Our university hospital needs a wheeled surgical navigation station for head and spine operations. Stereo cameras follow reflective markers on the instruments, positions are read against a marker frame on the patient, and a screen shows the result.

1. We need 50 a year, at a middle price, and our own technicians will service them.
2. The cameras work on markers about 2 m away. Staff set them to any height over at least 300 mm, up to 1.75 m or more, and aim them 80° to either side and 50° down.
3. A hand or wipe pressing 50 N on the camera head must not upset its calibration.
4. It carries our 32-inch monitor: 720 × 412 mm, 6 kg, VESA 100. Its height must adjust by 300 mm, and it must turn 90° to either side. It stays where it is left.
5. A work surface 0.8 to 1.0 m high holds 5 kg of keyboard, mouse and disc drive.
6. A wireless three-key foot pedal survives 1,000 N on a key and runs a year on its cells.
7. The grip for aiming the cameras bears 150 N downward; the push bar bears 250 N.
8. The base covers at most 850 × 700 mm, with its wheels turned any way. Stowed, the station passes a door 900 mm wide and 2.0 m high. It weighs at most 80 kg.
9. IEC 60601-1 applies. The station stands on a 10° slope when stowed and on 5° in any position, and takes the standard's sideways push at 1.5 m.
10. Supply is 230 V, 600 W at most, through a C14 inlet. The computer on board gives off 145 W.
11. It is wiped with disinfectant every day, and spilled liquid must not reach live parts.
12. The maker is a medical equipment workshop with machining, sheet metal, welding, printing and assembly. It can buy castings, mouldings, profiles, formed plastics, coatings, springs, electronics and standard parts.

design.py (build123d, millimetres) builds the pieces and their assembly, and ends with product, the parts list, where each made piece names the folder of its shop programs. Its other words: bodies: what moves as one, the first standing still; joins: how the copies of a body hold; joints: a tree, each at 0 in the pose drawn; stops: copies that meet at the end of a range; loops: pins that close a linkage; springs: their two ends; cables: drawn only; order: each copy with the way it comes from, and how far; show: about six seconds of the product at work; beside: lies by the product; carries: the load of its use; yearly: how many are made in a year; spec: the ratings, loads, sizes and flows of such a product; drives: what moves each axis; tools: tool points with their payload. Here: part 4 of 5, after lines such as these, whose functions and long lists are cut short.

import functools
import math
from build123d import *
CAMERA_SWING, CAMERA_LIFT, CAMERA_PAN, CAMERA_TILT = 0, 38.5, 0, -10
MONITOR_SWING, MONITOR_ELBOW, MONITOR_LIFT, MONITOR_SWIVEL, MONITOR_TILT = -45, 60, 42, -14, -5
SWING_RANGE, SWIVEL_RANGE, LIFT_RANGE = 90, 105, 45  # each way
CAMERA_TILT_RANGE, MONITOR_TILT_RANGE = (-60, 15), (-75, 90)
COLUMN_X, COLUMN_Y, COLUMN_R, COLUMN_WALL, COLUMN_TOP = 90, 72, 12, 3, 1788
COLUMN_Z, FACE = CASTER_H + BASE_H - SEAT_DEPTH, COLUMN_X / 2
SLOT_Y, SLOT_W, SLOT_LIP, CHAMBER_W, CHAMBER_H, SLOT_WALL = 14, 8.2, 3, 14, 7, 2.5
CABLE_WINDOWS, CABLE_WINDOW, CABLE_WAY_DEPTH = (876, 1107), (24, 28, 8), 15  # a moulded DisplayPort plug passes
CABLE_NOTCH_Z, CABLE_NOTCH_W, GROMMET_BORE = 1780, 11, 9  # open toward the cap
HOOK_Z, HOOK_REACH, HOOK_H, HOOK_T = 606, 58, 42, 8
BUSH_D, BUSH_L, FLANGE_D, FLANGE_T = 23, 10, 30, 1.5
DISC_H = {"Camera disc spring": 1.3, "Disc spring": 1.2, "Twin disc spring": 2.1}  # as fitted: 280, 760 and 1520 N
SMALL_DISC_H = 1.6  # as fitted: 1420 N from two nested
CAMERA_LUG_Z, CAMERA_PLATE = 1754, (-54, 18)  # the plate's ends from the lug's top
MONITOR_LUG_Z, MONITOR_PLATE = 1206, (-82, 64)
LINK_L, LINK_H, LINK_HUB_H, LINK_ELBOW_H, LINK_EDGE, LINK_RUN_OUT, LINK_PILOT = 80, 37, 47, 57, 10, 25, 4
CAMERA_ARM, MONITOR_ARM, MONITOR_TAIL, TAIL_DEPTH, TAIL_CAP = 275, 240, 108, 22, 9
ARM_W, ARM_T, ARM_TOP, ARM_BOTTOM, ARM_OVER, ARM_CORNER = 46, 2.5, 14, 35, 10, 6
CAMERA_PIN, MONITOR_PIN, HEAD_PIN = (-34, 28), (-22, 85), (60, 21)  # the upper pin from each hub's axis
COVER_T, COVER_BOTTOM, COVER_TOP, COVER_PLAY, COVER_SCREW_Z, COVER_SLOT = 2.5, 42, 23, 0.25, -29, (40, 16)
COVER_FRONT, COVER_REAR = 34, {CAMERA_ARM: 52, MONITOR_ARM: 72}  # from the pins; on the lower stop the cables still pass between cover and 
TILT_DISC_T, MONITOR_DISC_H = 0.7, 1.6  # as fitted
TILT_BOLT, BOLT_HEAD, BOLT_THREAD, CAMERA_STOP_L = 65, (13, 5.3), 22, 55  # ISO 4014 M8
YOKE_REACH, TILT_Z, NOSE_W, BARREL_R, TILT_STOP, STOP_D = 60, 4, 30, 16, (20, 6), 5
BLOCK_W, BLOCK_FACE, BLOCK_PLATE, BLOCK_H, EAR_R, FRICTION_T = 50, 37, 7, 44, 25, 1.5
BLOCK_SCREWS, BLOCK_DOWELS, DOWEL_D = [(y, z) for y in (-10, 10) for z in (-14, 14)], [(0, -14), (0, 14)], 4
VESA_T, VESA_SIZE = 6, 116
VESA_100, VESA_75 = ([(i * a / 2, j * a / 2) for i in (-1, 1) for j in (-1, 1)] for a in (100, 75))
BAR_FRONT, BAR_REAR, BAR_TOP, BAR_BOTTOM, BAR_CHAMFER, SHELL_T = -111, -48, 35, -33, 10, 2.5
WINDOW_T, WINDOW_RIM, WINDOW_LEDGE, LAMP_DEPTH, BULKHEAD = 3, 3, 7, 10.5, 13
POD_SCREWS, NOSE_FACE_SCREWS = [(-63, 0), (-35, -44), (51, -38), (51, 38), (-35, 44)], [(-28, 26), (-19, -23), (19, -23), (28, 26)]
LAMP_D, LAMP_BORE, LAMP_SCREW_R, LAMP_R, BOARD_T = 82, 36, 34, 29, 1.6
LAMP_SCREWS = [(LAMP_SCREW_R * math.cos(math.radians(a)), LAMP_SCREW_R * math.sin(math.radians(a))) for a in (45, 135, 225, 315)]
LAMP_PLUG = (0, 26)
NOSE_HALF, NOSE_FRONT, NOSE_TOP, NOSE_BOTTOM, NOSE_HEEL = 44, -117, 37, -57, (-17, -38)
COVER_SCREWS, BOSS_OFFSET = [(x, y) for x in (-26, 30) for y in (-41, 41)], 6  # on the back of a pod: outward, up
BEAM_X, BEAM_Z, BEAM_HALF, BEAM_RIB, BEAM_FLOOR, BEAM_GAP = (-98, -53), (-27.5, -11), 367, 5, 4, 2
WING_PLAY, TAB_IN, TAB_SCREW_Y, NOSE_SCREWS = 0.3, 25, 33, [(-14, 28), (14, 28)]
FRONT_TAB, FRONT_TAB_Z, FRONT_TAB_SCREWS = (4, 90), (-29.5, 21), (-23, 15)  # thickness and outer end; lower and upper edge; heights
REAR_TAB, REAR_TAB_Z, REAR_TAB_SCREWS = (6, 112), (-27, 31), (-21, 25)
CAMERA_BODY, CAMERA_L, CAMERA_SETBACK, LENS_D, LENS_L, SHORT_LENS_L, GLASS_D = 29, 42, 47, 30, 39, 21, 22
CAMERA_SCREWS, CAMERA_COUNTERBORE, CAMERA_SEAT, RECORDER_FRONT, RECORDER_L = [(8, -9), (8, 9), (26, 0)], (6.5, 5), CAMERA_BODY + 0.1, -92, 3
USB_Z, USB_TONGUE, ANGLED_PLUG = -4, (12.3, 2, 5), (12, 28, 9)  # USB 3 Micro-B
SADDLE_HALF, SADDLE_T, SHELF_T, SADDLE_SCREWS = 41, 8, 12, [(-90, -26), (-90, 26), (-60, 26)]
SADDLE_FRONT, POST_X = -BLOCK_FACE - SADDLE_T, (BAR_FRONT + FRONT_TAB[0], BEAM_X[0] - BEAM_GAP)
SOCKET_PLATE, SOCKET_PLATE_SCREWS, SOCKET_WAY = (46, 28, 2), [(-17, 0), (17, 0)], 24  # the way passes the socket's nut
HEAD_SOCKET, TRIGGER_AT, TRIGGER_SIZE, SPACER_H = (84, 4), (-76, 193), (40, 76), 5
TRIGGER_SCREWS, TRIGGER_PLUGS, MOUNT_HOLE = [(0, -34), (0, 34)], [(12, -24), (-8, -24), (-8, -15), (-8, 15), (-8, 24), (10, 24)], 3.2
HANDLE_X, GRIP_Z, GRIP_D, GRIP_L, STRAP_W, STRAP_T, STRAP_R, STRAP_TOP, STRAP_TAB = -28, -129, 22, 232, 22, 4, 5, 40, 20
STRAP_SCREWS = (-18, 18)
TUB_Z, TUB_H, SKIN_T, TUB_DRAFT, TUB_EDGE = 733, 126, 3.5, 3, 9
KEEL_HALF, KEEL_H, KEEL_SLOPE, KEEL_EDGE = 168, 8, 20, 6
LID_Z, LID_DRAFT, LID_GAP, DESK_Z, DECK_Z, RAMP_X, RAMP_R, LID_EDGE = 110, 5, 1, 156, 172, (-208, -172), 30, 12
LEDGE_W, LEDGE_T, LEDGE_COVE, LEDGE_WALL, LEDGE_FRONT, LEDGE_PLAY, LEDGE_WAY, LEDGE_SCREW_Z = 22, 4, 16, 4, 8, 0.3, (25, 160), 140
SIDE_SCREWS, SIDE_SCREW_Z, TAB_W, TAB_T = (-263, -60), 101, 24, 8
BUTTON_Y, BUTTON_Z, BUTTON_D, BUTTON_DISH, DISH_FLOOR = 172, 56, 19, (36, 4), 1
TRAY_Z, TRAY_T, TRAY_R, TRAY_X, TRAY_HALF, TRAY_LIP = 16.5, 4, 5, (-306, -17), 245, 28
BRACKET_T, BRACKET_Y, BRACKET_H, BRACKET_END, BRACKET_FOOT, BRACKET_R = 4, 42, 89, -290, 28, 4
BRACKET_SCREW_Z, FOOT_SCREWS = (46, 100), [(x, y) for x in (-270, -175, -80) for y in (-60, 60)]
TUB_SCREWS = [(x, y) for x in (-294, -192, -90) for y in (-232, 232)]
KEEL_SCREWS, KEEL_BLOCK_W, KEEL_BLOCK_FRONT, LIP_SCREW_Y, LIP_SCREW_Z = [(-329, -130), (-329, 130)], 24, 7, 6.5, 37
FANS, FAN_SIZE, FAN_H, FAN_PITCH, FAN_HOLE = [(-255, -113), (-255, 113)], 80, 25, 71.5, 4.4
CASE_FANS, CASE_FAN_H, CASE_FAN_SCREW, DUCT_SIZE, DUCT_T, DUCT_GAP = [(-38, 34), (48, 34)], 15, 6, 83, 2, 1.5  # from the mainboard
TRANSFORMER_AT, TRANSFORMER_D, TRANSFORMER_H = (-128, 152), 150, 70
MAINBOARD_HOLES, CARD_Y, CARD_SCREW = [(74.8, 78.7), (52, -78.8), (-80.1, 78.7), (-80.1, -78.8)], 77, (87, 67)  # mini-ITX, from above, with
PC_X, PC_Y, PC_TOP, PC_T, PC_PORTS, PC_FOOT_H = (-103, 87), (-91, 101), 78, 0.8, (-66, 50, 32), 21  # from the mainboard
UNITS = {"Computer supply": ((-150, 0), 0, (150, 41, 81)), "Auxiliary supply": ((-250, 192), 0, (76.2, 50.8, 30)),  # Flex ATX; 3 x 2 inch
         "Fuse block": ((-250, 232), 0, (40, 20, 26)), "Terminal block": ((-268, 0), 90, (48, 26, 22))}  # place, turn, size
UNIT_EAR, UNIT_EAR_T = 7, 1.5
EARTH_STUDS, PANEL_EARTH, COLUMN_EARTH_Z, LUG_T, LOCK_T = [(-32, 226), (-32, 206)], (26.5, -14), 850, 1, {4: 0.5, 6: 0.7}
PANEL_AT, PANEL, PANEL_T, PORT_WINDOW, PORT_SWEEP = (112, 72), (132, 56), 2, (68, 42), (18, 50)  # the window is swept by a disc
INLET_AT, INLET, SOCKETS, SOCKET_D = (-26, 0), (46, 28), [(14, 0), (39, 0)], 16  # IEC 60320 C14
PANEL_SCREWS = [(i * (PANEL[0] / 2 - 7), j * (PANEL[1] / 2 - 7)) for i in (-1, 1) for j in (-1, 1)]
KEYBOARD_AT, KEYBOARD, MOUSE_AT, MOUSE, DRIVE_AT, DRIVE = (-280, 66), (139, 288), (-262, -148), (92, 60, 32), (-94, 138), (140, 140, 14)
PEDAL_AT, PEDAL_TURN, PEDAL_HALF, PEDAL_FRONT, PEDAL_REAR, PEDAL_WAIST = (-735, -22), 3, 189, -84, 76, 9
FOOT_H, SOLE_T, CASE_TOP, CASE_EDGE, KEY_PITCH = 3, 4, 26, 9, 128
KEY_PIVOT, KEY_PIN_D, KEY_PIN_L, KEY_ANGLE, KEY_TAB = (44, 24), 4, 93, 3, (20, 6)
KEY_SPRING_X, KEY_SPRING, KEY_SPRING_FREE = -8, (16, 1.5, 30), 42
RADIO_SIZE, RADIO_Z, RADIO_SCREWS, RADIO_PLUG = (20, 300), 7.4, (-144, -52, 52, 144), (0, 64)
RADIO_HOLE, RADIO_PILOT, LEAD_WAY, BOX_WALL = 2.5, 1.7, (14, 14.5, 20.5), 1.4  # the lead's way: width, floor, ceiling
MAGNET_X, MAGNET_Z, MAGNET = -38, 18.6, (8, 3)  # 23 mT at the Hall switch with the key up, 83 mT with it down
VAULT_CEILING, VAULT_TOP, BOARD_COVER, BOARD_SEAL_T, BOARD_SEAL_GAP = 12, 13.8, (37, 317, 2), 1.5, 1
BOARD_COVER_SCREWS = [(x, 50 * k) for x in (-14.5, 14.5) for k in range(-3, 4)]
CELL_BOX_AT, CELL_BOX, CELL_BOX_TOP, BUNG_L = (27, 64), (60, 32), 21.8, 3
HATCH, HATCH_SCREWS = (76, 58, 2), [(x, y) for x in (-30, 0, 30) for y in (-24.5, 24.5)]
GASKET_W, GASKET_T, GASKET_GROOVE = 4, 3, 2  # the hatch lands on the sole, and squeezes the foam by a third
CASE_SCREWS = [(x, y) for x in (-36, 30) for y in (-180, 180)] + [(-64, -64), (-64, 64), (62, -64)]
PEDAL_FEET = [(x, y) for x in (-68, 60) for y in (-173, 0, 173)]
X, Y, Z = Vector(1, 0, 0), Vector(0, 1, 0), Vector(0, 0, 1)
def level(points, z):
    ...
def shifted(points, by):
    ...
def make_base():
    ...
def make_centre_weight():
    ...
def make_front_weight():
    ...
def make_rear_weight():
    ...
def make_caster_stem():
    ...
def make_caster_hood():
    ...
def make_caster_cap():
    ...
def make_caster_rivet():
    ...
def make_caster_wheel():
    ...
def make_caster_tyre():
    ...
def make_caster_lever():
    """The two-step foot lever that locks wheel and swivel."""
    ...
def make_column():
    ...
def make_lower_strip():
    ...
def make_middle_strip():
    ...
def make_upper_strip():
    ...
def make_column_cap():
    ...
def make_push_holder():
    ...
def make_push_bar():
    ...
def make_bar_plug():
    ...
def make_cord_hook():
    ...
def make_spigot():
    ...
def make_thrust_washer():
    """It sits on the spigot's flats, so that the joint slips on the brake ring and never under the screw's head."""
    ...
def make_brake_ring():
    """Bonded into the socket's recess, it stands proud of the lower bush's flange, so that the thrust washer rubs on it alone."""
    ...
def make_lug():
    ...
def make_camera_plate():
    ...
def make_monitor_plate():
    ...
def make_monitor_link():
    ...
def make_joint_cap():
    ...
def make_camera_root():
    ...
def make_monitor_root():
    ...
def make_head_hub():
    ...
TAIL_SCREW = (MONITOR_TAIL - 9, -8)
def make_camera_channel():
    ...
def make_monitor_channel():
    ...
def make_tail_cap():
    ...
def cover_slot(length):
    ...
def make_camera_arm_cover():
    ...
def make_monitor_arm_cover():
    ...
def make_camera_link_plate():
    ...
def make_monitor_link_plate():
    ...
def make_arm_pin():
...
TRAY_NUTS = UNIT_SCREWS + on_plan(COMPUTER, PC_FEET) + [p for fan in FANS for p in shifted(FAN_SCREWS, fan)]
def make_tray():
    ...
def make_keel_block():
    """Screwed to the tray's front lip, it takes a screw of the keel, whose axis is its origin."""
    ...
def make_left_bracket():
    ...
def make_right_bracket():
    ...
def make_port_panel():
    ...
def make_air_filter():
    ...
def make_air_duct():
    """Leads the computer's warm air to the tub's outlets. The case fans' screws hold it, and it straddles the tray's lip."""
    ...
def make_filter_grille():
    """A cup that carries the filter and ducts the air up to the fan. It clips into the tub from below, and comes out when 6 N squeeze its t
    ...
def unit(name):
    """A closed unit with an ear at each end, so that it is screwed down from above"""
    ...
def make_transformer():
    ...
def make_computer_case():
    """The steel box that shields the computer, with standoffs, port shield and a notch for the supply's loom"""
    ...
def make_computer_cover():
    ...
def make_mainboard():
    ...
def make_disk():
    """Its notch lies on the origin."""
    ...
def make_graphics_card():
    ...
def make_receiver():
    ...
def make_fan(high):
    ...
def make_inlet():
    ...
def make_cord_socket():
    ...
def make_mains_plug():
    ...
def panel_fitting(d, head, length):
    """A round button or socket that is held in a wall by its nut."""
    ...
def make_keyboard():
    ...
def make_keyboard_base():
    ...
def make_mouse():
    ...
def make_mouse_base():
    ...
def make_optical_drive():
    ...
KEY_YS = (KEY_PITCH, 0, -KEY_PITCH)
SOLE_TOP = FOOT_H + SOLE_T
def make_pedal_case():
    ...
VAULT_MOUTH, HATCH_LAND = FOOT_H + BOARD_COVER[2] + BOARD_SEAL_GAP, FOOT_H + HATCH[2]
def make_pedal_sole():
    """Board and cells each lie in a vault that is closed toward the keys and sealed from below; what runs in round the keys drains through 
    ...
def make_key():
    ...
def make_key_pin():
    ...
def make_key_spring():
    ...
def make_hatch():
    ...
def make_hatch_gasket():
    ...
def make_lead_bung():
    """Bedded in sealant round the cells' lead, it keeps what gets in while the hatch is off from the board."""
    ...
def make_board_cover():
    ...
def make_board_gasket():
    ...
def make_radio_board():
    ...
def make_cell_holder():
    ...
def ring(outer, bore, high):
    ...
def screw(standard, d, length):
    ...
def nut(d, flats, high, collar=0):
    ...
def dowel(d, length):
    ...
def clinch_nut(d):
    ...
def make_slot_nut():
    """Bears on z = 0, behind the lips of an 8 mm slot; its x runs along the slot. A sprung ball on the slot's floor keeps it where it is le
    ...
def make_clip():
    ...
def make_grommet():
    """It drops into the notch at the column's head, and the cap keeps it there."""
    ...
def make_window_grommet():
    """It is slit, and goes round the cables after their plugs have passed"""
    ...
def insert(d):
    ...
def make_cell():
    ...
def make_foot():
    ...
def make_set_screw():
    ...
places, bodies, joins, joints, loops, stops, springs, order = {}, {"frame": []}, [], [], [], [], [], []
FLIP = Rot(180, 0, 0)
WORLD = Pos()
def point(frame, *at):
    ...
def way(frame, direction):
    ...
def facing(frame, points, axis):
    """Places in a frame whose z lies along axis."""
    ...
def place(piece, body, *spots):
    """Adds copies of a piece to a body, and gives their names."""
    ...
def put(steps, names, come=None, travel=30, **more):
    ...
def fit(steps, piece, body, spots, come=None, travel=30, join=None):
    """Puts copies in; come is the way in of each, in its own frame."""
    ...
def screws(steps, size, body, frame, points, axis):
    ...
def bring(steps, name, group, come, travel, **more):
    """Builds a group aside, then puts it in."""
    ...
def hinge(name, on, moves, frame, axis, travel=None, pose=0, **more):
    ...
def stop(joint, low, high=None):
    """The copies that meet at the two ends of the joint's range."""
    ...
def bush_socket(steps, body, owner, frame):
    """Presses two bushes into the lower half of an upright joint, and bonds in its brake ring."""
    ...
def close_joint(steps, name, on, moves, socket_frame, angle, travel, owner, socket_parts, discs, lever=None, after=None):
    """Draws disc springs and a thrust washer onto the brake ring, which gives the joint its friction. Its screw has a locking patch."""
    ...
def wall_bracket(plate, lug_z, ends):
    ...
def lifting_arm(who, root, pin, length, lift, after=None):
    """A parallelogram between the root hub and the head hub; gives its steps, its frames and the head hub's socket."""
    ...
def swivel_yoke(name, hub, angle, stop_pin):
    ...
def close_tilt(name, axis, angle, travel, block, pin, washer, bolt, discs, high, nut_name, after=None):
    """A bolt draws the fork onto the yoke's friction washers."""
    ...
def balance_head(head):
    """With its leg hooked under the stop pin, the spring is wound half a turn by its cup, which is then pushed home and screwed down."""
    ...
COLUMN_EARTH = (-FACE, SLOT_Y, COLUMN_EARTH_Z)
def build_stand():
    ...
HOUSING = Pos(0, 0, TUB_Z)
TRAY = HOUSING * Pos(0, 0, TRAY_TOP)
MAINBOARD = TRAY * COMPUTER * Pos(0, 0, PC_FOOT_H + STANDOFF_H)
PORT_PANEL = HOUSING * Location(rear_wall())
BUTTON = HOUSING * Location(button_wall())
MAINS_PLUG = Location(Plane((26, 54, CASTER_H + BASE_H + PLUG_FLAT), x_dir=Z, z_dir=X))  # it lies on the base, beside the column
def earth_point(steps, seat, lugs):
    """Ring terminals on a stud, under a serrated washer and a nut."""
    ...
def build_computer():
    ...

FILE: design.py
def build_housing():
    for piece in ("Left bracket", "Right bracket"):
        fit(order, piece, "frame", TRAY, -X, 20)
    screws(order, "Button screw M6x12", "frame", HOUSING, [(-FACE - BRACKET_T, side * SLOT_Y, z) for z in BRACKET_SCREW_Z for side in (-1, 1)], -X)
    bond = facing(WORLD, [COLUMN_EARTH], -X)[0]
    fit(order, "Lock washer M6", "frame", bond, Z, 10)
    fit(order, "Column earth lug", "frame", bond * Pos(0, 0, LOCK_T[6]), Z, 10)
    screws(order, "Button screw M6x10", "frame", bond, [(0, 0, LOCK_T[6] + LUG_T)], Z)
    steps = []
    tray = fit(steps, "Tray", "frame", HOUSING * Pos(0, 0, TRAY_Z))
    fit(steps, "Clinch nut M6", "frame", facing(HOUSING, level(FOOT_SCREWS + [TRANSFORMER_AT], TRAY_Z), -Z), Z, 5, (tray, "press"))
    fit(steps, "Clinch nut M4", "frame", facing(HOUSING, level(TUB_SCREWS, TRAY_TOP), Z), Z, 5, (tray, "press"))
    fit(steps, "Clinch nut M4", "frame", facing(HOUSING, level(TRAY_NUTS, TRAY_Z), -Z), Z, 5, (tray, "press"))
    fit(steps, "Earth stud", "frame", [HOUSING * Pos(*at, TRAY_Z) for at in EARTH_STUDS], -Z, 15, (tray, "press"))
    for x, y in KEEL_SCREWS:
        group, seats = [], [(LIP_X, y + side * LIP_SCREW_Y, LIP_SCREW_Z) for side in (-1, 1)]
        block = fit(group, "Keel block", "frame", HOUSING * Pos(x, y))
        fit(group, "Insert M4", "frame", facing(HOUSING, [(x, y, SKIN_T)], -Z) + facing(HOUSING, seats, X), Z, 8, (block, "press"))  # set in hot
        bring(steps, block.lower(), group, -X, 10)
        screws(steps, "Button screw M4x10", "frame", HOUSING * Pos(TRAY_T, 0, 0), seats, X)
    bring(order, "chassis", steps, -Z, 30)
    screws(order, "Button screw M6x12", "frame", TRAY, level(FOOT_SCREWS, BRACKET_T), Z)
    for at, lugs in zip(EARTH_STUDS, (1, 3)):
        earth_point(order, TRAY * Pos(*at), lugs)
    fit(order, "Transformer", "frame", TRAY * Pos(*TRANSFORMER_AT), Z, 80)
    fit(order, "Washer M6", "frame", TRAY * Pos(*TRANSFORMER_AT, TRANSFORMER_H - 12), Z, 15)
    screws(order, "Cap screw M6x70", "frame", TRAY, [(*TRANSFORMER_AT, TRANSFORMER_H - 12 + 1.6)], Z)
    for piece, (at, turn, _) in UNITS.items():
        fit(order, piece, "frame", TRAY * Location(at, turn), Z, 100)
    screws(order, "Button screw M4x8", "frame", TRAY, level(UNIT_SCREWS, UNIT_EAR_T), Z)
    fit(order, "Fan", "frame", [TRAY * Pos(*at) for at in FANS], Z, 40)
    screws(order, "Button screw M4x35", "frame", TRAY, level([p for at in FANS for p in shifted(FAN_SCREWS, at)], FAN_H), Z)
    build_computer()
    steps = []
    tub = fit(steps, "Tub", "frame", HOUSING)
    fit(steps, "Tub spacer", "frame", [HOUSING * Pos(*at, KEEL_H + SKIN_T) for at in TUB_SCREWS], Z, 130, (tub, "glue"))
    bring(order, "tub", steps, None, 0, path=[[0, 0, -TUB_H - 10], [-80, 0, 0]])
    screws(order, "Cap screw M4x16", "frame", HOUSING, level(TUB_SCREWS, KEEL_H) + level(KEEL_SCREWS, 0), -Z)
    for at in FANS:
        steps = []
        grille = fit(steps, "Filter grille", "frame", HOUSING * Pos(*at), join=(tub, "snap"))
        fit(steps, "Air filter", "frame", HOUSING * Pos(*at), Z, 20, (grille, "rests"))
        bring(order, grille.lower(), steps, -Z, 25)
    fit(order, "Button dish", "frame", BUTTON, Z, 10)
    fit(order, "Power button", "frame", BUTTON * Pos(0, 0, DISH_FLOOR), Z, 35)
    fit(order, "Button nut", "frame", BUTTON * Pos(0, 0, -SKIN_T - 0.15) * FLIP, Z, 22)
    steps, face = [], PORT_PANEL * Pos(0, 0, PANEL_T)
    panel = fit(steps, "Port panel", "frame", PORT_PANEL)
    fit(steps, "Earth stud", "frame", face * Pos(*PANEL_EARTH) * FLIP, -Z, 15, (panel, "press"))
    earth_point(steps, PORT_PANEL * Pos(*PANEL_EARTH) * FLIP, 1)
    inlet = fit(steps, "Mains inlet", "frame", face * Pos(*INLET_AT), Z, 35, (panel, "snap"))
    fit(steps, "Data socket", "frame", [face * Pos(*at) for at in SOCKETS], Z, 25)
    fit(steps, "Socket nut", "frame", [PORT_PANEL * Pos(*at) * FLIP for at in SOCKETS], Z, 22)
    bring(order, "ports", steps, way(PORT_PANEL, Z), 35)
    screws(order, "Button screw M4x12", "frame", PORT_PANEL, level(PANEL_SCREWS, PANEL_T), Z)
    fit(order, "Nut M4", "frame", facing(PORT_PANEL, level(PANEL_SCREWS, -SKIN_T), -Z), Z, 8)
    fit(order, "Lid ledge", "frame", HOUSING, -X, 60)
    for side in (-1, 1):
        screws(order, "Button screw M6x12", "frame", HOUSING, [(0, side * (COLUMN_Y / 2 + LEDGE_WALL), LEDGE_SCREW_Z)], Y * side)
    steps = []
    lid = fit(steps, "Lid", "frame", HOUSING)
    for x in SIDE_SCREWS:
        for side in (-1, 1):
            group = []
            tab = fit(group, "Lid tab", "frame", HOUSING * Pos(x, 0, 0) * Rot(0, 0, 90 * side))
            fit(group, "Insert M4", "frame", HOUSING * Location(side_wall(x, side).offset(-SKIN_T)), Z, 8, (tab, "press"))  # set in hot
            bring(steps, tab.lower(), group, Y * -side, 20)
            joins.append([tab, lid, "glue"])
    bring(order, "lid", steps, None, 0, path=[[0, 0, 90], [-80, 0, 0]])
    fit(order, "Button screw M4x10", "frame", [HOUSING * Location(side_wall(x, side)) for x in SIDE_SCREWS for side in (-1, 1)], Z, 12)
    fit(order, "Column collar", "frame", HOUSING * Pos(0, 0, DECK_Z), -X, 50, ("Column seal-1", "glue"))
    fit(order, "Cord socket", "frame", face * Pos(INLET_AT[0] - 9, INLET_AT[1]), Z, 20, (inlet, "press"))  # a plug, gripped by its contacts
    fit(order, "Mains plug", "frame", MAINS_PLUG, X, 30, ("Base-1", "rests"))
    for piece, at in (("Keyboard", KEYBOARD_AT), ("Mouse", MOUSE_AT)):
        spot = HOUSING * Pos(*at, DESK_Z)
        joins.append([put(order, place(piece + " base", "frame", spot) + place(piece, "frame", spot), Z, 40), lid, "rests"])
    fit(order, "Optical drive", "frame", HOUSING * Pos(*DRIVE_AT, DECK_Z), Z, 30, (lid, "rests"))


def build_monitor():
    straight = {"monitor swing": -MONITOR_SWING, "monitor elbow": -MONITOR_ELBOW}
    out = {**straight, "monitor lift": -MONITOR_LIFT}
    lug, lug_parts = wall_bracket("Monitor plate", MONITOR_LUG_Z, MONITOR_PLATE)
    steps, link = [], lug * Pos(0, 0, FLANGE_T) * Rot(0, 0, MONITOR_SWING)
    elbow = link * Pos(-LINK_L, 0, LINK_ELBOW_H)
    link_name = fit(steps, "Monitor link", "monitor link", link)
    fit(steps, "Spigot", "monitor link", link, -Z, 20, (link_name, "press"))
    fit(steps, "Joint cap", "monitor link", link * Pos(0, 0, LINK_HUB_H), Z, 14, (link_name, "press"))
    elbow_parts = bush_socket(steps, "monitor link", link_name, elbow)
    bring(order, "monitor link", steps, Z, 30)
    close_joint(order, "monitor swing", "frame", "monitor link", lug, MONITOR_SWING, SWING_RANGE, link_name, lug_parts, "Twin disc spring", after={"monitor elbow": -MONITOR_ELBOW, "monitor swivel": -MONITOR_SWIVEL})
    root = elbow * Pos(0, 0, FLANGE_T) * Rot(0, 0, MONITOR_ELBOW)
    steps, root_hub, arm, hub, hub_parts = lifting_arm("Monitor", root, MONITOR_PIN, MONITOR_ARM, MONITOR_LIFT)
    fit(steps, "Tail cap", "monitor arm", arm * Pos(MONITOR_TAIL, 0, 0), X, 18)
    for side in (-1, 1):
        screws(steps, "Tapping screw 2.9x9.5", "monitor arm", arm, [(TAIL_SCREW[0], side * ARM_W / 2, TAIL_SCREW[1])], Y * side)
    bring(order, "monitor arm", steps, Z, 30)
    close_joint(order, "monitor elbow", "monitor link", "monitor root", elbow, MONITOR_ELBOW, SWING_RANGE, root_hub, elbow_parts, "Twin disc spring", after={"monitor swing": -MONITOR_SWING})
    yoke, axis, pin, washer = swivel_yoke("monitor", hub, MONITOR_SWIVEL, "Tilt stop pin")
    close_joint(order, "monitor swivel", "monitor hub", "monitor yoke", hub, MONITOR_SWIVEL, SWIVEL_RANGE, yoke, hub_parts, "Disc spring", after={**straight, "monitor lift": -20, "monitor tilt": -MONITOR_TILT})
    steps, tilt = [], axis * Rot(0, MONITOR_TILT, 0)
    block = fit(steps, "Monitor tilt block", "monitor", tilt)
    fit(steps, "Vesa plate", "monitor", tilt * Location(Plane.YZ.offset(-BLOCK_FACE - VESA_T)), -Z, 10)
    screws(steps, "Button screw M5x12", "monitor", tilt, [(BLOCK_PLATE - BLOCK_FACE, y, z) for y, z in BLOCK_SCREWS], X)
    bring(order, "monitor mount", steps, way(tilt, -X), 60)
    close_tilt("monitor", axis, MONITOR_TILT, MONITOR_TILT_RANGE, block, pin, washer, "Cap screw M8x65", "Tilt disc spring", MONITOR_DISC_H, "Lock nut M8", out)
    back = tilt * Pos(-BLOCK_FACE - VESA_T, 0, 0)
    put(order, [name for piece in ("Monitor", "Monitor screen", "Monitor trim") for name in place(piece, "monitor", back)], way(tilt, -X), 30)
    screws(order, "Button screw M4x12", "monitor", back, [(VESA_T, y, z) for y, z in VESA_100], X)
    return root, arm, back


def glazed_face(steps, body, name, frame, come):
    """A window is cemented into its face, which is screwed to the shell."""
    group = []
    face = fit(group, f"{name} face", body, frame)
    fit(group, f"{name} window", body, frame, Z, 5, (face, "glue"))
    bring(steps, face.lower(), group, come, 8)


def put_lens(steps, body, name, mount, travel):
    seat = facing(mount, [(0, 0, 0)], -X)
    put(steps, place(name, body, *seat) + place(name + " glass", body, *seat), way(mount, -X), travel)


def build_shell(steps, body, head):
    """The wings slide over the beam from its ends, and are screwed to the saddle from before and behind; the nose goes on over their tabs."""
    hands = ((-1, "Right", "Data socket"), (1, "Left", "Power socket"))
    for side, hand, _ in hands:
        group = []
        wing = fit(group, f"{hand} wing", body, head)
        fit(group, "Insert M4", body, facing(head, tab_screws(SADDLE_FRONT - REAR_TAB[0], REAR_TAB_SCREWS, [side]), -X), Z, 8, (wing, "press"))  # set in hot
        bring(steps, wing.lower(), group, way(head, Y * side), BEAM_HALF)
    screws(steps, "Countersunk screw M4x10", body, head, tab_screws(BAR_FRONT, FRONT_TAB_SCREWS), -X)
    screws(steps, "Button screw M4x14", body, head, tab_screws(-BLOCK_FACE, REAR_TAB_SCREWS), X)
    group = []
    nose = fit(group, "Nose", body, head)
    fit(group, "Insert M4", body, facing(head, [(SADDLE_FRONT, y, z) for y, z in NOSE_SCREWS], X), Z, 8, (nose, "press"))  # set in hot
    bring(steps, "nose", group, way(head, -X), 110)
    screws(steps, "Button screw M4x14", body, head, [(-BLOCK_FACE, y, z) for y, z in NOSE_SCREWS], X)
    glazed_face(steps, body, "Nose", head * Location(Plane.YZ.offset(NOSE_FRONT)), way(head, -X))
    screws(steps, "Tapping screw 2.9x9.5", body, head, [(NOSE_FRONT, y, z) for y, z in NOSE_FACE_SCREWS], -X)
    for side, hand, socket_name in hands:
        front, back = head * Location(pod_plane(side)), head * Location(pod_back(side))
        put_lens(steps, body, "Tracking lens", head * camera_place(side), CAMERA_SETBACK + 6)
        lamps = fit(steps, "Lamp board", body, front * Pos(0, 0, -LAMP_DEPTH), Z, 15)
        screws(steps, "Tapping screw 2.9x9.5", body, front, level(LAMP_SCREWS, BOARD_T - LAMP_DEPTH), Z)
        fit(steps, "Lens baffle", body, front * Pos(0, 0, BOARD_T - LAMP_DEPTH), Z, 12, (lamps, "glue"))
        glazed_face(steps, body, "Pod", front * Pos(0, 0, -WINDOW_T) if side < 0 else front * Rot(0, 180, 0), way(front, Z))
        screws(steps, "Tapping screw 2.9x9.5", body, front, [(-side * x, y, 0) for x, y in POD_SCREWS], Z)
        fit(steps, "Pod cover", body, back, Z, 10)
        screws(steps, "Tapping screw 2.9x9.5", body, back, level(COVER_SCREWS, SHELL_T), Z)
        group, seat = [], head * Location(Plane((SADDLE_FRONT, side * HEAD_SOCKET[0], HEAD_SOCKET[1]), x_dir=Y, z_dir=X))
        fit(group, "Socket plate", body, seat)
        fit(group, socket_name, body, seat * Pos(0, 0, SOCKET_PLATE[2]), Z, 25)
        fit(group, "Socket nut", body, seat * FLIP, Z, 22)
        bring(steps, f"{hand.lower()} socket", group, way(head, X), 25)
        screws(steps, "Tapping screw 2.9x9.5", body, seat, level(SOCKET_PLATE_SCREWS, SOCKET_PLATE[2]), Z)


def build_camera():
    lug, lug_parts = wall_bracket("Camera plate", CAMERA_LUG_Z, CAMERA_PLATE)
    root = lug * Pos(0, 0, FLANGE_T) * Rot(0, 0, CAMERA_SWING)
    steps, root_hub, arm, hub, hub_parts = lifting_arm("Camera", root, CAMERA_PIN, CAMERA_ARM, CAMERA_LIFT, {"monitor lift": -LIFT_RANGE - MONITOR_LIFT})
    bring(order, "camera arm", steps, Z, 50)
    close_joint(order, "camera swing", "frame", "camera root", lug, CAMERA_SWING, SWING_RANGE, root_hub, lug_parts, "Disc spring", lever=135)
    yoke, axis, pin, washer = swivel_yoke("camera", hub, CAMERA_PAN, "Camera stop pin")
    close_joint(order, "camera pan", "camera hub", "camera yoke", hub, CAMERA_PAN, SWIVEL_RANGE, yoke, hub_parts, "Camera disc spring", lever=80)
    steps, head, body = [], axis * Rot(0, CAMERA_TILT, 0), "camera"
    fit(steps, "Optical beam", body, head)
    for side in (-1, 0, 1):
        mount = head * camera_place(side)
        camera = fit(steps, "Tracking camera" if side else "Recording camera", body, mount, Z, 30)
        screws(steps, "Cap screw M3x12", body, head, level(camera_screws(side), BEAM_Z[0] + CAMERA_COUNTERBORE[1]), -Z)
        if not side:
            fit(steps, "Angled plug", body, mount * Pos(RECORDER_L, 0, USB_Z), X, 8, (camera, "press"))  # gripped by its contacts
            put_lens(steps, body, "Recording lens", mount, 10)
    for piece, side in (("Trigger board", 1), ("Usb hub", -1)):
        board = head * Pos(TRIGGER_AT[0], side * TRIGGER_AT[1], BEAM_Z[1] + SPACER_H)
        fit(steps, "Board spacer", body, [board * Pos(*p, -SPACER_H) for p in TRIGGER_SCREWS], Z, 10)
        fit(steps, piece, body, board, Z, 20)
        screws(steps, "Cap screw M3x12", body, board, level(TRIGGER_SCREWS, BOARD_T), Z)
    saddle = fit(steps, "Saddle", body, head, -Z, 70)
    screws(steps, "Cap screw M5x25", body, head, level(SADDLE_SCREWS, BEAM_Z[0] - SHELF_T), -Z)
    fit(steps, "Dowel", body, facing(head, [(-BLOCK_FACE - 6, y, z) for y, z in BLOCK_DOWELS], X), Z, 10, (saddle, "press"))
    block = fit(steps, "Camera tilt block", body, head, X, 30)
    screws(steps, "Button screw M5x14", body, head, [(BLOCK_PLATE - BLOCK_FACE, y, z) for y, z in BLOCK_SCREWS], X)
    build_shell(steps, body, head)
    handle = head * Pos(HANDLE_X, 0, 0)
    fit(steps, "Handle strap", body, handle, -Z, 20)
    screws(steps, "Button screw M5x16", body, handle, [(0, y, NOSE_BOTTOM - STRAP_T) for y in STRAP_SCREWS], -Z)
    put(steps, place("Grip", body, *facing(handle, [(0, 0, GRIP_Z)], Y)), way(head, -Z), 30)
    for side in (-1, 1):
        screws(steps, "Button screw M5x16", body, handle, [(0, side * (GRIP_L / 2 + STRAP_T), GRIP_Z)], Y * side)
    bring(order, "camera head", steps, way(head, -X), 70)
    close_tilt(body, axis, CAMERA_TILT, CAMERA_TILT_RANGE, block, pin, washer, "Hex bolt M8x65", "Camera disc spring", DISC_H["Camera disc spring"], "Tilt lever")
    balance_head(head)
    return root, arm, hub, head


PEDAL = Pos(*PEDAL_AT) * Rot(0, 0, PEDAL_TURN)
KEYS = ("Blue key", "Green key", "Yellow key")
CELL_HOLDER, HATCH_SEAT = (PEDAL * Pos(*CELL_BOX_AT, z) for z in (CELL_BOX_TOP, HATCH_LAND))
LEAD_Z = sum(LEAD_WAY[1:]) / 2


def build_pedal():
    steps = []
    sole = fit(steps, "Pedal sole", "frame", PEDAL)
    fit(steps, "Insert M3", "frame", facing(HATCH_SEAT, level(HATCH_SCREWS, 0), -Z), Z, 12, (sole, "press"))  # set in hot
    board = PEDAL * Pos(MAGNET_X, 0, RADIO_Z)
    fit(steps, "Radio board", "frame", board, -Z, 20)
    screws(steps, "Tapping screw 2.2x6.5", "frame", board, [(0, y, 0) for y in RADIO_SCREWS], -Z)
    fit(steps, "Board gasket", "frame", PEDAL * Pos(MAGNET_X, 0, VAULT_MOUTH - BOARD_SEAL_T), -Z, 8)
    fit(steps, "Board cover", "frame", PEDAL * Pos(MAGNET_X, 0, FOOT_H), -Z, 8)
    screws(steps, "Tapping screw 2.9x9.5", "frame", PEDAL * Pos(MAGNET_X, 0, FOOT_H), level(BOARD_COVER_SCREWS, 0), -Z)
    for piece, y in zip(KEYS, KEY_YS):
        frame, body, group = PEDAL * Pos(0, y, 0), piece.lower(), []
        seat = frame * Pos(KEY_SPRING_X, 0, SOLE_TOP)
        spring = fit(steps, "Key spring", "frame", seat, Z, 15)
        key = fit(group, piece, body, frame)
        fit(group, "Magnet", body, frame * Pos(MAGNET_X, 0, MAGNET_Z), -Z, 10, (key, "glue"))
        bring(steps, body, group, Z, 40)
        pivot = frame * Pos(KEY_PIVOT[0], 0, KEY_PIVOT[1])
        fit(steps, "Key pin", "frame", facing(pivot, [(0, 0, 0)], Y if y > 0 else -Y), Z, KEY_PIN_L + 2 + KEY_PITCH * (y == 0))
        hinge(body, "frame", body, pivot, -Y, (0, KEY_ANGLE))
        stop(body, (key, "Pedal case-1"), (key, sole))
        springs.append({"copy": spring, "from": ["frame", point(seat, 0, 0, 0)], "to": [body, point(seat, 0, 0, KEY_SPRING[2])]})
    fit(steps, "Pedal case", "frame", PEDAL, Z, 45)
    screws(steps, "Tapping screw 2.9x9.5", "frame", PEDAL, level(CASE_SCREWS, FOOT_H + 1.5), -Z)
    bung = PEDAL * Location(Plane((CELL_BOX_AT[0] - CELL_BOX[0] / 2 - BUNG_L, RADIO_PLUG[1], LEAD_Z), x_dir=Y, z_dir=X))
    joins.append([put(steps, place("Lead bung", "frame", bung), path=[[(BUNG_L + 4) * v for v in way(PEDAL, X)], [0, 0, -25]]), sole, "glue"])
    fit(steps, "Cell holder", "frame", CELL_HOLDER, -Z, 25, (sole, "glue"))
    put(steps, place("Cell", "frame", *[facing(CELL_HOLDER, [(-25.15 * side, 7.5 * side, -8.35)], X * side)[0] for side in (-1, 1)]), -Z, 25)
    fit(steps, "Hatch gasket", "frame", HATCH_SEAT * Pos(0, 0, GASKET_GROOVE - GASKET_T), -Z, 8, (sole, "glue"))
    fit(steps, "Hatch", "frame", HATCH_SEAT * Pos(0, 0, -HATCH[2]), -Z, 8)
    screws(steps, "Button screw M3x8", "frame", HATCH_SEAT, level(HATCH_SCREWS, -HATCH[2]), -Z)
    fit(steps, "Foot", "frame", [PEDAL * Pos(*at, FOOT_H) for at in PEDAL_FEET], -Z, 5, (sole, "glue"))
    bring(order, "pedal", steps, Z, 60)


build_stand()
build_housing()
MONITOR_ROOT, MONITOR_LIFTING, MONITOR_BACK = build_monitor()
CAMERA_ROOT, CAMERA_LIFTING, CAMERA_HUB, HEAD = build_camera()
build_pedal()


def copies(piece, shape):
    return [spot * shape for spot in places[piece]]


# ---------------------------------------------------------------- cables
def cable(d, *route, finish="black rubber"):
    """route: runs of (body, frame, point, ...); a point is (x, y, z), or (x, y, z, direction) where the cable must lie just so."""
    spots = [(body, frame, p) for body, frame, *points in route for p in points]
    line = [Vector(point(frame, *p[:3])) for _, frame, p in spots]
    chords = [(b - a).normalized() for a, b in zip(line, line[1:])]
    flow = [way(WORLD, a + b) for a, b in zip(chords[:1] + chords, chords + chords[-1:])]
    return {"d": d, "finish": finish, "through": [[body, list(at), way(frame, p[3]) if len(p) > 3 else ahead] for (body, frame, p), at, ahead in zip(spots, line, flow)]}


def on_tray(*points):
    return ("frame", TRAY, *points)


def in_head(*points):
    return ("camera", HEAD, *points)


def at_ports(y, z, *points):
    """Out of a port of the computer, straight for the length of its plug, then on over the tray."""
    return ("frame", MAINBOARD, (PC_X[1] - 2, y, z, X), (PC_X[1] + PLUG_ROOM, y, z, X)), on_tray(*points)


def up_column(low, high, x, y):
    """In through one grommet, up the column's hollow at x, and out through another."""
    return ("frame", WORLD, (-FACE - 12, y, low, X), (x - 22, y, low, X), (x, y, low + 22, Z), (x, y, high - 22, Z), (x - 22, y, high, -X), (-FACE - 3, y, high, -X))


def through_arm(body, arm, length, y, d):
    """In at the open end of an arm's cover, and out through its slot."""
    z = -COVER_BOTTOM + COVER_T + d / 2 + 0.5
    return (body, arm, (4 - COVER_REAR[length], y, z, -X), (cover_slot(length) + 22, y, z, -X), (cover_slot(length) - 8, y, z - 16, Vector(-1, 0, -1)))


def monitor_cable(y, *start):
    """The loop behind the screen is the slack for the whole arm."""
    return cable(6, *start, up_column(CABLE_WINDOWS[0] + 4, CABLE_WINDOWS[1], -10, y), ("frame", WORLD, (-84, y, 1130)), ("monitor link", WORLD, (-135, y, 1176 - y), (-186 - y, 14 + y, 1210)),
                 ("monitor root", MONITOR_ROOT, (-22, 44 + y, -6)), ("monitor arm", MONITOR_LIFTING, (-38, 31 + y, -53)), through_arm("monitor arm", MONITOR_LIFTING, MONITOR_ARM, y, 6),
                 ("monitor", MONITOR_BACK, (75, -30 + 3 * y, -100), (30 + y, -130, -66, -Y), (14 + y, -215, -115, -Z), (y, -172, -182 - y, Y), (-11, -120 + 5 * y, -140, Z), (-11, -120 + 5 * y, -100, Z)))


def camera_cable(side, *start):
    """From the housing to its socket in the back of the head."""
    y, (socket_y, socket_z) = 2.1 * side, HEAD_SOCKET
    return cable(4, *start, up_column(CABLE_WINDOWS[0] - 5, CABLE_NOTCH_Z, 14, y), ("frame", WORLD, (-66, 9 + y, 1785)), ("camera root", CAMERA_ROOT, (6, 36 + y, 20), (-8, 50 + y, -12)), ("camera arm", CAMERA_LIFTING, (-22, 30 + y, -52)),
                 through_arm("camera arm", CAMERA_LIFTING, CAMERA_ARM, y, 4), ("camera hub", CAMERA_HUB, (48, side * 14, -76), (28, side * 42, -92), (6, side * 74, -68)),
                 in_head((SOCKET_X + PLUG_ROOM + 22, side * socket_y, socket_z - 22, Z), (SOCKET_X + PLUG_ROOM, side * socket_y, socket_z, -X), (SOCKET_X + 1, side * socket_y, socket_z, -X)))


def head_socket(side):
    return (SOCKET_X - 20, side * HEAD_SOCKET[0], HEAD_SOCKET[1], -X)


def pod_cable(d, side, z, *rest):
    """From the back of a tracking camera, round in the pod's boss, and into the bar."""
    return cable(d, ("camera", HEAD * camera_place(side), (CAMERA_L, 0, z, X), (CAMERA_L + 8, 0, z, X), (CAMERA_L + 22, -side * 14, z, Y * -side), (CAMERA_L + 8, -side * 28, z, -X)), in_head((-66, side * 282, z + 4), *rest))


def lamp_cable(side, *rest):
    return cable(3, ("camera", HEAD * Location(pod_plane(side)), (*LAMP_PLUG, -LAMP_DEPTH, -Z), (*LAMP_PLUG, -32, -Z)), in_head((-92, side * 312, 24), (-90, side * 270, 21), *rest))


def trigger_plug(k, direction=-Z):
    return (TRIGGER_AT[0] + TRIGGER_PLUGS[k][0], TRIGGER_AT[1] + TRIGGER_PLUGS[k][1], BOARD_TOP + 6, direction)


def hub_socket(x, end, z):
    """Straight into a socket of the hub, for the length of a plug."""
    return [(TRIGGER_AT[0] + x, end * (TRIGGER_SIZE[1] / 2 + out) - TRIGGER_AT[1], BOARD_TOP + z, Y * -end) for out in (30, 0)]


# Supply rails; nothing is driven, so there is no stop button. Mains stays inside the housing.
#   230 V, 2.6 A at most: cord, fused inlet with two-pole switch, transformer.
#   Earth: from the inlet to a stud of its own on the tray; from a second stud to both supplies, the port panel and the column.
#   230 V isolated, 600 VA: transformer, terminal block, then computer supply (400 W) and auxiliary supply (120 W).
#   12 V and 5 V, 25 A: computer supply, mainboard; graphics card, disk, four fans, power button, receivers and optical drive hang on the mainboard.
#   12 V, 9.5 A: auxiliary supply, fuse block. Its 5 A way feeds the monitor (3.8 A); its 2 A way the head's socket and the trigger board (1.6 A),
#     and from that both lamp rings (0.35 A each, pulsed) and the USB hub, which feeds the three cameras with 5 V.
#     Each kind of lead has its own plug on the trigger board: 12 V JST XH (3 A), lamps JST PH (2 A), the cameras' pulse JST ZH with three poles.
#   Data: cameras, hub, the head's socket, mainboard by USB 3; the trigger board's pulse reaches both tracking cameras; graphics card to monitor by DisplayPort.
#   3 V: two cells feed the pedal's radio board through a fuse and a diode; its Hall switches see the keys' magnets, and a key wakes its controller.
#     It draws 10 microamps asleep and 0.5 mA while linked, so the cells last over a year, and it reports their voltage to the screen.
# Leads are bought with their plugs, which pass the column's windows and its open head; the arms' covers go on over them. Most plugs and the cable ties are left out
INLET_BACK = ("frame", PORT_PANEL, (INLET_AT[0], 0, PANEL_T - 30, -Z))
BOARD_TOP, SOCKET_X, PLUG_ROOM = BEAM_Z[1] + SPACER_H + BOARD_T, SADDLE_FRONT + SOCKET_PLATE[2], 42
(MAIN_EARTH, BONDS), GREEN = EARTH_STUDS, "#7ab82c rubber"
WINDOW_Z = CABLE_WINDOWS[0] - TUB_Z - TRAY_TOP


def into_case(y, z, *end):
    """Through the notch in the computer's case, to a header on the mainboard."""
    return ("frame", MAINBOARD, (PC_X[1] + 6, y, z, -X), (PC_X[1] - 14, y, z, -X), *end)


cables = [
    cable(8, ("frame", PORT_PANEL, (INLET_AT[0] - 9, 0, PANEL_T + 36, Z)), ("frame", WORLD, (80, 74, 765, -Z), (82, 72, 480), (104, 90, 274, -Z), (108, 58, 240, -Y), (100, 26, 274, Z), (80, 46, 580, Z), (78, 20, HOOK_Z + 5, -Y), (78, -20, HOOK_Z + 5, -Y), (80, -46, 580, -Z), (66, 2, 420), (68, 2, 320), (84, -8, 256), (98, 16, 216), (80, 50, 220)), ("frame", MAINS_PLUG, (0, 0, 20, -Z), (0, 0, 0, -Z))),
    cable(5, INLET_BACK, on_tray((-50, 92, 43), (-71, 103, 38))),
    cable(3, ("frame", PORT_PANEL, (INLET_AT[0] + 10, -8, PANEL_T - 30, -Z)), on_tray((-42, 120, 30), (-44, 196, 18), (MAIN_EARTH[0] - 4, MAIN_EARTH[1], 1.5)), finish=GREEN),
    cable(3, on_tray((BONDS[0] - 3, BONDS[1] + 3, 1.5), (-54, 216, 30), (-90, 200, 82), (-220, 110, 84), (-262, 44, 56), (-268, 20, 22, -Z)), finish=GREEN),
    cable(3, on_tray((BONDS[0] + 3, BONDS[1] - 3, 2), (-24, 176, 20)), ("frame", PORT_PANEL, (PANEL_EARTH[0] + 14, PANEL_EARTH[1] + 2, -14), (PANEL_EARTH[0] + 4, PANEL_EARTH[1], -1.5)), finish=GREEN),
    cable(3, on_tray((BONDS[0] - 2, BONDS[1] - 3, 2.5), (-38, 178, 44), (-44, 120, 88), (-62, 50, 97), (-60, 26, 97)), ("frame", WORLD, (-FACE - 1.8, SLOT_Y + 5, COLUMN_EARTH_Z)), finish=GREEN),
    cable(5, on_tray((-188, 107, 45), (-226, 76, 70), (-260, 30, 58), (-268, 12, 22, -Z))),
    cable(5, on_tray((-264, -6, 22, Z), (-256, -6, 50), (-225, -6, 58, X))),
    cable(5, on_tray((-276, 4, 22, Z), (-282, 34, 56), (-286, 140, 60), (-280, 176, 30, -Z))),
    cable(4, on_tray((-240, 202, 30, Z), (-240, 217, 45, Y), (-240, 232, 26, -Z))),
    cable(8, on_tray((-212, 10, 81, Z), (-238, -4, 108), (-262, -42, 98), (-246, -64, 92)), into_case(-72, 63, (-10, -74, 60), (-56, -60, 52), (-80, -30, 15, -Z))),
    cable(3, on_tray((-232, -73, 18, Y), (-238, -58, 40), (-236, -64, 80)), into_case(-63, 58, (48, -66, 40), (40, -70, BOARD_T, -Z))),
    cable(3, on_tray((-232, 73, 18, -Y), (-236, 56, 46), (-244, -20, 80), (-238, -66, 96)), into_case(-63, 68, (40, -64, 46), (32, -70, BOARD_T, -Z))),
    *[cable(2, ("frame", MAINBOARD, (PC_X[0] + PC_T + CASE_FAN_H, y, 50, X), (-79, y, 40, -Z), (-79, y + 8, BOARD_T, -Z))) for y in (0, 10)],
    cable(3, ("frame", BUTTON, (0, 0, DISH_FLOOR - 24, -Z)), on_tray((-304, 140, 48), (-296, 0, 72), (-262, -66, 84)), into_case(-58, 63, (32, -62, 50), (24, -70, BOARD_T, -Z))),
    *[cable(4, *at_ports(36 - 18 * k, 24, (-278, -166 + 18 * k, 84), (-250, -130 + 18 * k, 120), (-170, 30 + 12 * k, 108), (-70, PANEL_AT[0] + x - 12, 86)), ("frame", PORT_PANEL, (x, 0, PANEL_T - 26, Z), (x, 0, PANEL_T - 20, Z))) for k, (x, _) in enumerate(SOCKETS)],
    cable(4, ("frame", HOUSING, (DRIVE_AT[0] + DRIVE[0] / 2, DRIVE_AT[1], DECK_Z + 6, X), (28, 138, DECK_Z - 8), (44, 132, 110, -Z)), ("frame", PORT_PANEL, (SOCKETS[0][0], 0, PANEL_T + 1, -Z))),
    monitor_cable(4, on_tray((-262, 232, 26, Z), (-250, 190, 84), (-190, 40, 118), (-110, 4, WINDOW_Z + 4, X))),
    monitor_cable(-4, *at_ports(CARD_Y + 7, 26, (-282, -218, 86), (-248, -200, 116), (-200, -120, 116, Vector(1, 2, 0)), (-150, -30, 124), (-100, -4, WINDOW_Z + 4, X))),
    camera_cable(1, on_tray((-252, 232, 26, Z), (-236, 190, 78), (-170, 40, 102), (-100, 2.1, WINDOW_Z - 5, X))),
    camera_cable(-1, *at_ports(0, 24, (-276, -128, 80), (-246, -96, 114), (-170, -24, 113), (-100, -2.1, WINDOW_Z - 5, X))),
    cable(4, in_head(head_socket(1), (-78, 100, 6, Y), (-72, 140, 18), trigger_plug(0))),
    cable(4, in_head(head_socket(-1), (-76, -98, 4, -Y), *hub_socket(11, 1, 3.5))),

    pod_cable(4, -1, USB_Z, *hub_socket(11, -1, 3.5)),
    pod_cable(4, 1, USB_Z, (-58, 240, 14), (-58, 150, 16, -Y), (-78, 76, 20), (-78, 44, 14, -Y), (-72, 0, 22, -Y), (-86, -44, 13, -Y), (-92, -84, 12), *hub_socket(-11, 1, 11.5)),
    cable(4, in_head((RECORDER_FRONT + RECORDER_L + 6, -ANGLED_PLUG[1] / 2, USB_Z, -Y), (-72, -46, -5), (-88, -84, -3), *hub_socket(-11, 1, 3.5))),
    pod_cable(3, -1, 7, (-78, -200, 22, Y), (-80, -90, 20), (-80, -44, 14, Y), (-80, 0, 20, Y), (-84, 44, 14, Y), (-84, 140, 22), trigger_plug(2)),
    pod_cable(3, 1, 7, (-80, 240, 20), trigger_plug(3)),
    lamp_cable(-1, (-92, -200, 20, Y), (-90, -90, 20), (-88, -44, 7, Y), (-88, 0, 20, Y), (-89, 44, 8, Y), (-92, 130, 16), trigger_plug(1)),
    lamp_cable(1, (-88, 240, 16), trigger_plug(4)),
    cable(3, in_head(trigger_plug(5, Z), (-70, 190, 20, -Y), (-72, 76, 17), (-70, 44, 14, -Y), (-66, 0, 20, -Y), (-72, -44, 14, -Y), (-72, -76, 17), (-72, -190, 20, -Y), (-87, -222, BOARD_TOP, -Z))),
    cable(2, ("frame", PEDAL, (CELL_BOX_AT[0] - CELL_BOX[0] / 2 + 1.5, RADIO_PLUG[1], LEAD_Z, -X), (MAGNET_X + 6, RADIO_PLUG[1], LEAD_Z, -X), (MAGNET_X, RADIO_PLUG[1], LEAD_Z - 6, -Z))),
]

if __name__ == "__main__":
    assembly = Compound(children=[
        *copies("Base", make_base()),  # Base
        *copies("Centre weight", make_centre_weight()),  # Centre weight
        *copies("Front weight", make_front_weight()),  # Front weight
        *copies("Rear weight", make_rear_weight()),  # Rear weight
        *copies("Column", make_column()),  # Column
        *copies("Lower strip", make_lower_strip()),  # Lower strip
        *copies("Middle strip", make_middle_strip()),  # Middle strip
        *copies("Upper strip", make_upper_strip()),  # Upper strip
        *copies("Column cap", make_column_cap()),  # Column cap
        *copies("Cord hook", make_cord_hook()),  # Cord hook
        *copies("Push holder", make_push_holder()),  # Push holder
        *copies("Push bar", make_push_bar()),  # Push bar
        *copies("Bar plug", make_bar_plug()),  # Bar plug
        *copies("Left bracket", make_left_bracket()),  # Left bracket
        *copies("Right bracket", make_right_bracket()),  # Right bracket
        *copies("Tray", make_tray()),  # Tray
        *copies("Keel block", make_keel_block()),  # Keel block
        *copies("Tub", make_tub()),  # Tub
        *copies("Lid", make_lid()),  # Lid
        *copies("Lid tab", make_lid_tab()),  # Lid tab
        *copies("Lid ledge", make_lid_ledge()),  # Lid ledge
        *copies("Button dish", make_button_dish()),  # Button dish
        *copies("Column seal", make_column_seal()),  # Column seal
        *copies("Column collar", make_column_collar()),  # Column collar
        *copies("Port panel", make_port_panel()),  # Port panel
        *copies("Air filter", make_air_filter()),  # Air filter
        *copies("Filter grille", make_filter_grille()),  # Filter grille
        *copies("Air duct", make_air_duct()),  # Air duct
        *copies("Monitor plate", make_monitor_plate()),  # Monitor plate
        *copies("Camera plate", make_camera_plate()),  # Camera plate
        *copies("Lug", make_lug()),  # Lug
        *copies("Spigot", make_spigot()),  # Spigot
        *copies("Thrust washer", make_thrust_washer()),  # Thrust washer
        *copies("Brake ring", make_brake_ring()),  # Brake ring
        *copies("Monitor link", make_monitor_link()),  # Monitor link
        *copies("Joint cap", make_joint_cap()),  # Joint cap
        *copies("Monitor root", make_monitor_root()),  # Monitor root
        *copies("Camera root", make_camera_root()),  # Camera root
        *copies("Head hub", make_head_hub()),  # Head hub
        *copies("Monitor channel", make_monitor_channel()),  # Monitor channel
        *copies("Camera channel", make_camera_channel()),  # Camera channel
        *copies("Tail cap", make_tail_cap()),  # Tail cap
        *copies("Monitor arm cover", make_monitor_arm_cover()),  # Monitor arm cover
        *copies("Camera arm cover", make_camera_arm_cover()),  # Camera arm cover
        *copies("Monitor link plate", make_monitor_link_plate()),  # Monitor link plate
        *copies("Camera link plate", make_camera_link_plate()),  # Camera link plate
        *copies("Arm pin", make_arm_pin()),  # Arm pin
        *copies("Anchor pin", make_anchor_pin()),  # Anchor pin
        *copies("Link pin", make_link_pin()),  # Link pin
        *copies("Friction bush", make_friction_bush()),  # Friction bush
        *copies("Spring spacer", make_spring_spacer()),  # Spring spacer
        *copies("Yoke", make_yoke()),  # Yoke
        *copies("Friction washer", make_friction_washer()),  # Friction washer
        *copies("Monitor tilt block", make_monitor_tilt_block()),  # Monitor tilt block
        *copies("Camera tilt block", make_camera_tilt_block()),  # Camera tilt block
        *copies("Balance spring", make_balance_spring()),  # Balance spring
        *copies("Spring cup", make_spring_cup()),  # Spring cup
        *copies("Vesa plate", make_vesa_plate()),  # Vesa plate
        *copies("Optical beam", make_optical_beam()),  # Optical beam
        *copies("Saddle", make_saddle()),  # Saddle
        *copies("Nose", make_nose()),  # Nose
        *copies("Right wing", make_right_wing()),  # Right wing
        *copies("Left wing", make_left_wing()),  # Left wing
        *copies("Pod cover", make_pod_cover()),  # Pod cover
        *copies("Socket plate", make_socket_plate()),  # Socket plate
        *copies("Pod face", make_pod_face()),  # Pod face
        *copies("Pod window", make_pod_window()),  # Pod window
        *copies("Lens baffle", make_lens_baffle()),  # Lens baffle
        *copies("Nose face", make_nose_face()),  # Nose face
        *copies("Nose window", make_nose_window()),  # Nose window
        *copies("Lamp board", make_lamp_board()),  # Lamp board
        *copies("Trigger board", make_trigger_board()),  # Trigger board
        *copies("Handle strap", make_handle_strap()),  # Handle strap
        *copies("Grip", make_grip()),  # Grip
        *copies("Pedal sole", make_pedal_sole()),  # Pedal sole
        *copies("Pedal case", make_pedal_case()),  # Pedal case
        *copies("Blue key", make_key()),  # Blue key
        *copies("Green key", make_key()),  # Green key
        *copies("Yellow key", make_key()),  # Yellow key
        *copies("Key pin", make_key_pin()),  # Key pin
        *copies("Key spring", make_key_spring()),  # Key spring
        *copies("Hatch", make_hatch()),  # Hatch
        *copies("Hatch gasket", make_hatch_gasket()),  # Hatch gasket
        *copies("Lead bung", make_lead_bung()),  # Lead bung
        *copies("Board cover", make_board_cover()),  # Board cover
        *copies("Board gasket", make_board_gasket()),  # Board gasket
        *copies("Radio board", make_radio_board()),  # Radio board
        *copies("Caster stem", make_caster_stem()),  # Caster stem
        *copies("Caster hood", make_caster_hood()),  # Caster hood
        *copies("Caster cap", make_caster_cap()),  # Caster cap
        *copies("Caster rivet", make_caster_rivet()),  # Caster rivet
        *copies("Caster wheel", make_caster_wheel()),  # Caster wheel
        *copies("Caster tyre", make_caster_tyre()),  # Caster tyre
        *copies("Caster lever", make_caster_lever()),  # Caster lever
        *copies("Slot nut", make_slot_nut()),  # Slot nut
        *copies("Grommet", make_grommet()),  # Grommet
        *copies("Window grommet", make_window_grommet()),  # Window grommet
        *copies("Earth lug", ring(8, 4.3, LUG_T)),  # Earth lug
        *copies("Column earth lug", ring(12, 6.4, LUG_T)),  # Column earth lug
        *copies("Lock washer M4", ring(8, 4.3, LOCK_T[4])),  # Lock washer M4
        *copies("Lock washer M6", ring(11, 6.4, LOCK_T[6])),  # Lock washer M6
        *copies("Transformer", make_transformer()),  # Transformer
        *copies("Computer supply", unit("Computer supply")),  # Computer supply
        *copies("Auxiliary supply", unit("Auxiliary supply")),  # Auxiliary supply
        *copies("Fuse block", unit("Fuse block")),  # Fuse block
        *copies("Disk", make_disk()),  # Disk
        *copies("Terminal block", unit("Terminal block")),  # Terminal block
        *copies("Computer case", make_computer_case()),  # Computer case
        *copies("Computer cover", make_computer_cover()),  # Computer cover
        *copies("Mainboard", make_mainboard()),  # Mainboard
        *copies("Graphics card", make_graphics_card()),  # Graphics card
        *copies("Radio receiver", make_receiver()),  # Radio receiver
        *copies("Fan", make_fan(FAN_H)),  # Fan
        *copies("Case fan", make_fan(CASE_FAN_H)),  # Case fan
        *copies("Tub spacer", ring(12, 4.5, TRAY_Z - KEEL_H - SKIN_T)),  # Tub spacer
        *copies("Power button", panel_fitting(BUTTON_D, 23, 24)),  # Power button
        *copies("Button nut", nut(BUTTON_D, 22, 3)),  # Button nut
        *copies("Mains inlet", make_inlet()),  # Mains inlet
        *copies("Data socket", panel_fitting(SOCKET_D, 20, 20)),  # Data socket
        *copies("Power socket", panel_fitting(SOCKET_D, 20, 20)),  # Power socket
        *copies("Socket nut", nut(SOCKET_D, 19, 3)),  # Socket nut
        *copies("Insert M4", insert(4)),  # Insert M4
        *copies("Insert M3", insert(3)),  # Insert M3
        *copies("Cord socket", make_cord_socket()),  # Cord socket
        *copies("Mains plug", make_mains_plug()),  # Mains plug
        *copies("Keyboard base", make_keyboard_base()),  # Keyboard base
        *copies("Keyboard", make_keyboard()),  # Keyboard
        *copies("Mouse base", make_mouse_base()),  # Mouse base
        *copies("Mouse", make_mouse()),  # Mouse
        *copies("Optical drive", make_optical_drive()),  # Optical drive
        *copies("Bush", make_bush()),  # Bush
        *copies("Pin bush", make_pin_bush()),  # Pin bush
        *copies("Tilt disc spring", disc_spring(23, 8.2, 2 * TILT_DISC_T, MONITOR_DISC_H)),  # Tilt disc spring
        *copies("Camera disc spring", disc_spring(23, 8.2, TILT_DISC_T, DISC_H["Camera disc spring"])),  # Camera disc spring
        *copies("Disc spring", disc_spring(23, 8.2, 0.9, DISC_H["Disc spring"])),  # Disc spring
        *copies("Twin disc spring", disc_spring(23, 8.2, 2 * 0.9, DISC_H["Twin disc spring"])),  # Twin disc spring
        *copies("Small disc spring", disc_spring(15, 5.2, 2 * 0.7, SMALL_DISC_H)),  # Small disc spring
        *copies("Clamp lever", make_clamp_lever()),  # Clamp lever
        *copies("Tilt lever", make_tilt_lever()),  # Tilt lever
        *copies("Monitor spring rod", make_spring_rod()),  # Monitor spring rod
        *copies("Monitor spring tube", make_spring_tube()),  # Monitor spring tube
        *copies("Camera spring rod", make_spring_rod()),  # Camera spring rod
        *copies("Camera spring tube", make_spring_tube()),  # Camera spring tube
        *copies("Monitor", make_monitor()),  # Monitor
        *copies("Monitor screen", make_monitor_screen()),  # Monitor screen
        *copies("Monitor trim", make_monitor_trim()),  # Monitor trim
        *copies("Tracking camera", make_camera(CAMERA_L)),  # Tracking camera
        *copies("Recording camera", make_camera(RECORDER_L)),  # Recording camera
        *copies("Tracking lens", lens(LENS_L)),  # Tracking lens
        *copies("Recording lens", lens(SHORT_LENS_L)),  # Recording lens
        *copies("Tracking lens glass", lens_glass(LENS_L)),  # Tracking lens glass
        *copies("Recording lens glass", lens_glass(SHORT_LENS_L)),  # Recording lens glass
        *copies("Usb hub", make_usb_hub()),  # Usb hub
        *copies("Angled plug", make_angled_plug()),  # Angled plug
        *copies("Board spacer", ring(6, 3.2, SPACER_H)),  # Board spacer
        *copies("Cell holder", make_cell_holder()),  # Cell holder
        *copies("Cell", make_cell()),  # Cell
        *copies("Magnet", dowel(*MAGNET)),  # Magnet
        *copies("Foot", make_foot()),  # Foot
        *copies("Tilt stop pin", dowel(STOP_D, BLOCK_W)),  # Tilt stop pin
        *copies("Camera stop pin", dowel(STOP_D, CAMERA_STOP_L)),  # Camera stop pin
        *copies("Dowel", dowel(DOWEL_D, 12)),  # Dowel
        *copies("Clip", make_clip()),  # Clip
        *copies("Clinch nut M6", clinch_nut(6)),  # Clinch nut M6
        *copies("Clinch nut M4", clinch_nut(4)),  # Clinch nut M4
        *copies("Earth stud", dowel(4, 12)),  # Earth stud
        *copies("Nut M4", nut(4, 7, 3.2)),  # Nut M4
        *copies("Lock nut M8", nut(8, 13, 6.8, 2.4)),  # Lock nut M8
        *copies("Washer M6", ring(12, 6.4, 1.6)),  # Washer M6
        *copies("Set screw M4x4", make_set_screw()),  # Set screw M4x4
        *copies("Button screw M3x5", screw("ISO7380", 3, 5)),  # Button screw M3x5
        *copies("Button screw M3x6", screw("ISO7380", 3, 6)),  # Button screw M3x6
        *copies("Button screw M3x8", screw("ISO7380", 3, 8)),  # Button screw M3x8
        *copies("Button screw M4x10", screw("ISO7380", 4, 10)),  # Button screw M4x10
        *copies("Button screw M4x12", screw("ISO7380", 4, 12)),  # Button screw M4x12
        *copies("Button screw M4x14", screw("ISO7380", 4, 14)),  # Button screw M4x14
        *copies("Button screw M4x30", screw("ISO7380", 4, 30)),  # Button screw M4x30
        *copies("Button screw M4x35", screw("ISO7380", 4, 35)),  # Button screw M4x35
        *copies("Button screw M4x8", screw("ISO7380", 4, 8)),  # Button screw M4x8
        *copies("Button screw M5x10", screw("ISO7380", 5, 10)),  # Button screw M5x10
        *copies("Button screw M5x12", screw("ISO7380", 5, 12)),  # Button screw M5x12
        *copies("Button screw M5x14", screw("ISO7380", 5, 14)),  # Button screw M5x14
        *copies("Button screw M5x16", screw("ISO7380", 5, 16)),  # Button screw M5x16
        *copies("Button screw M6x10", screw("ISO7380", 6, 10)),  # Button screw M6x10
        *copies("Button screw M6x12", screw("ISO7380", 6, 12)),  # Button screw M6x12
        *copies("Button screw M6x16", screw("ISO7380", 6, 16)),  # Button screw M6x16
        *copies("Button screw M6x20", screw("ISO7380", 6, 20)),  # Button screw M6x20
        *copies("Button screw M6x45", screw("ISO7380", 6, 45)),  # Button screw M6x45
        *copies("Button screw M6x55", screw("ISO7380", 6, 55)),  # Button screw M6x55
        *copies("Button screw M8x16", screw("ISO7380", 8, 16)),  # Button screw M8x16
        *copies("Button screw M8x20", screw("ISO7380", 8, 20)),  # Button screw M8x20
        *copies("Cap screw M2x4", screw("ISO4762", 2, 4)),  # Cap screw M2x4
        *copies("Cap screw M3x12", screw("ISO4762", 3, 12)),  # Cap screw M3x12
        *copies("Cap screw M4x16", screw("ISO4762", 4, 16)),  # Cap screw M4x16
        *copies("Cap screw M5x25", screw("ISO4762", 5, 25)),  # Cap screw M5x25
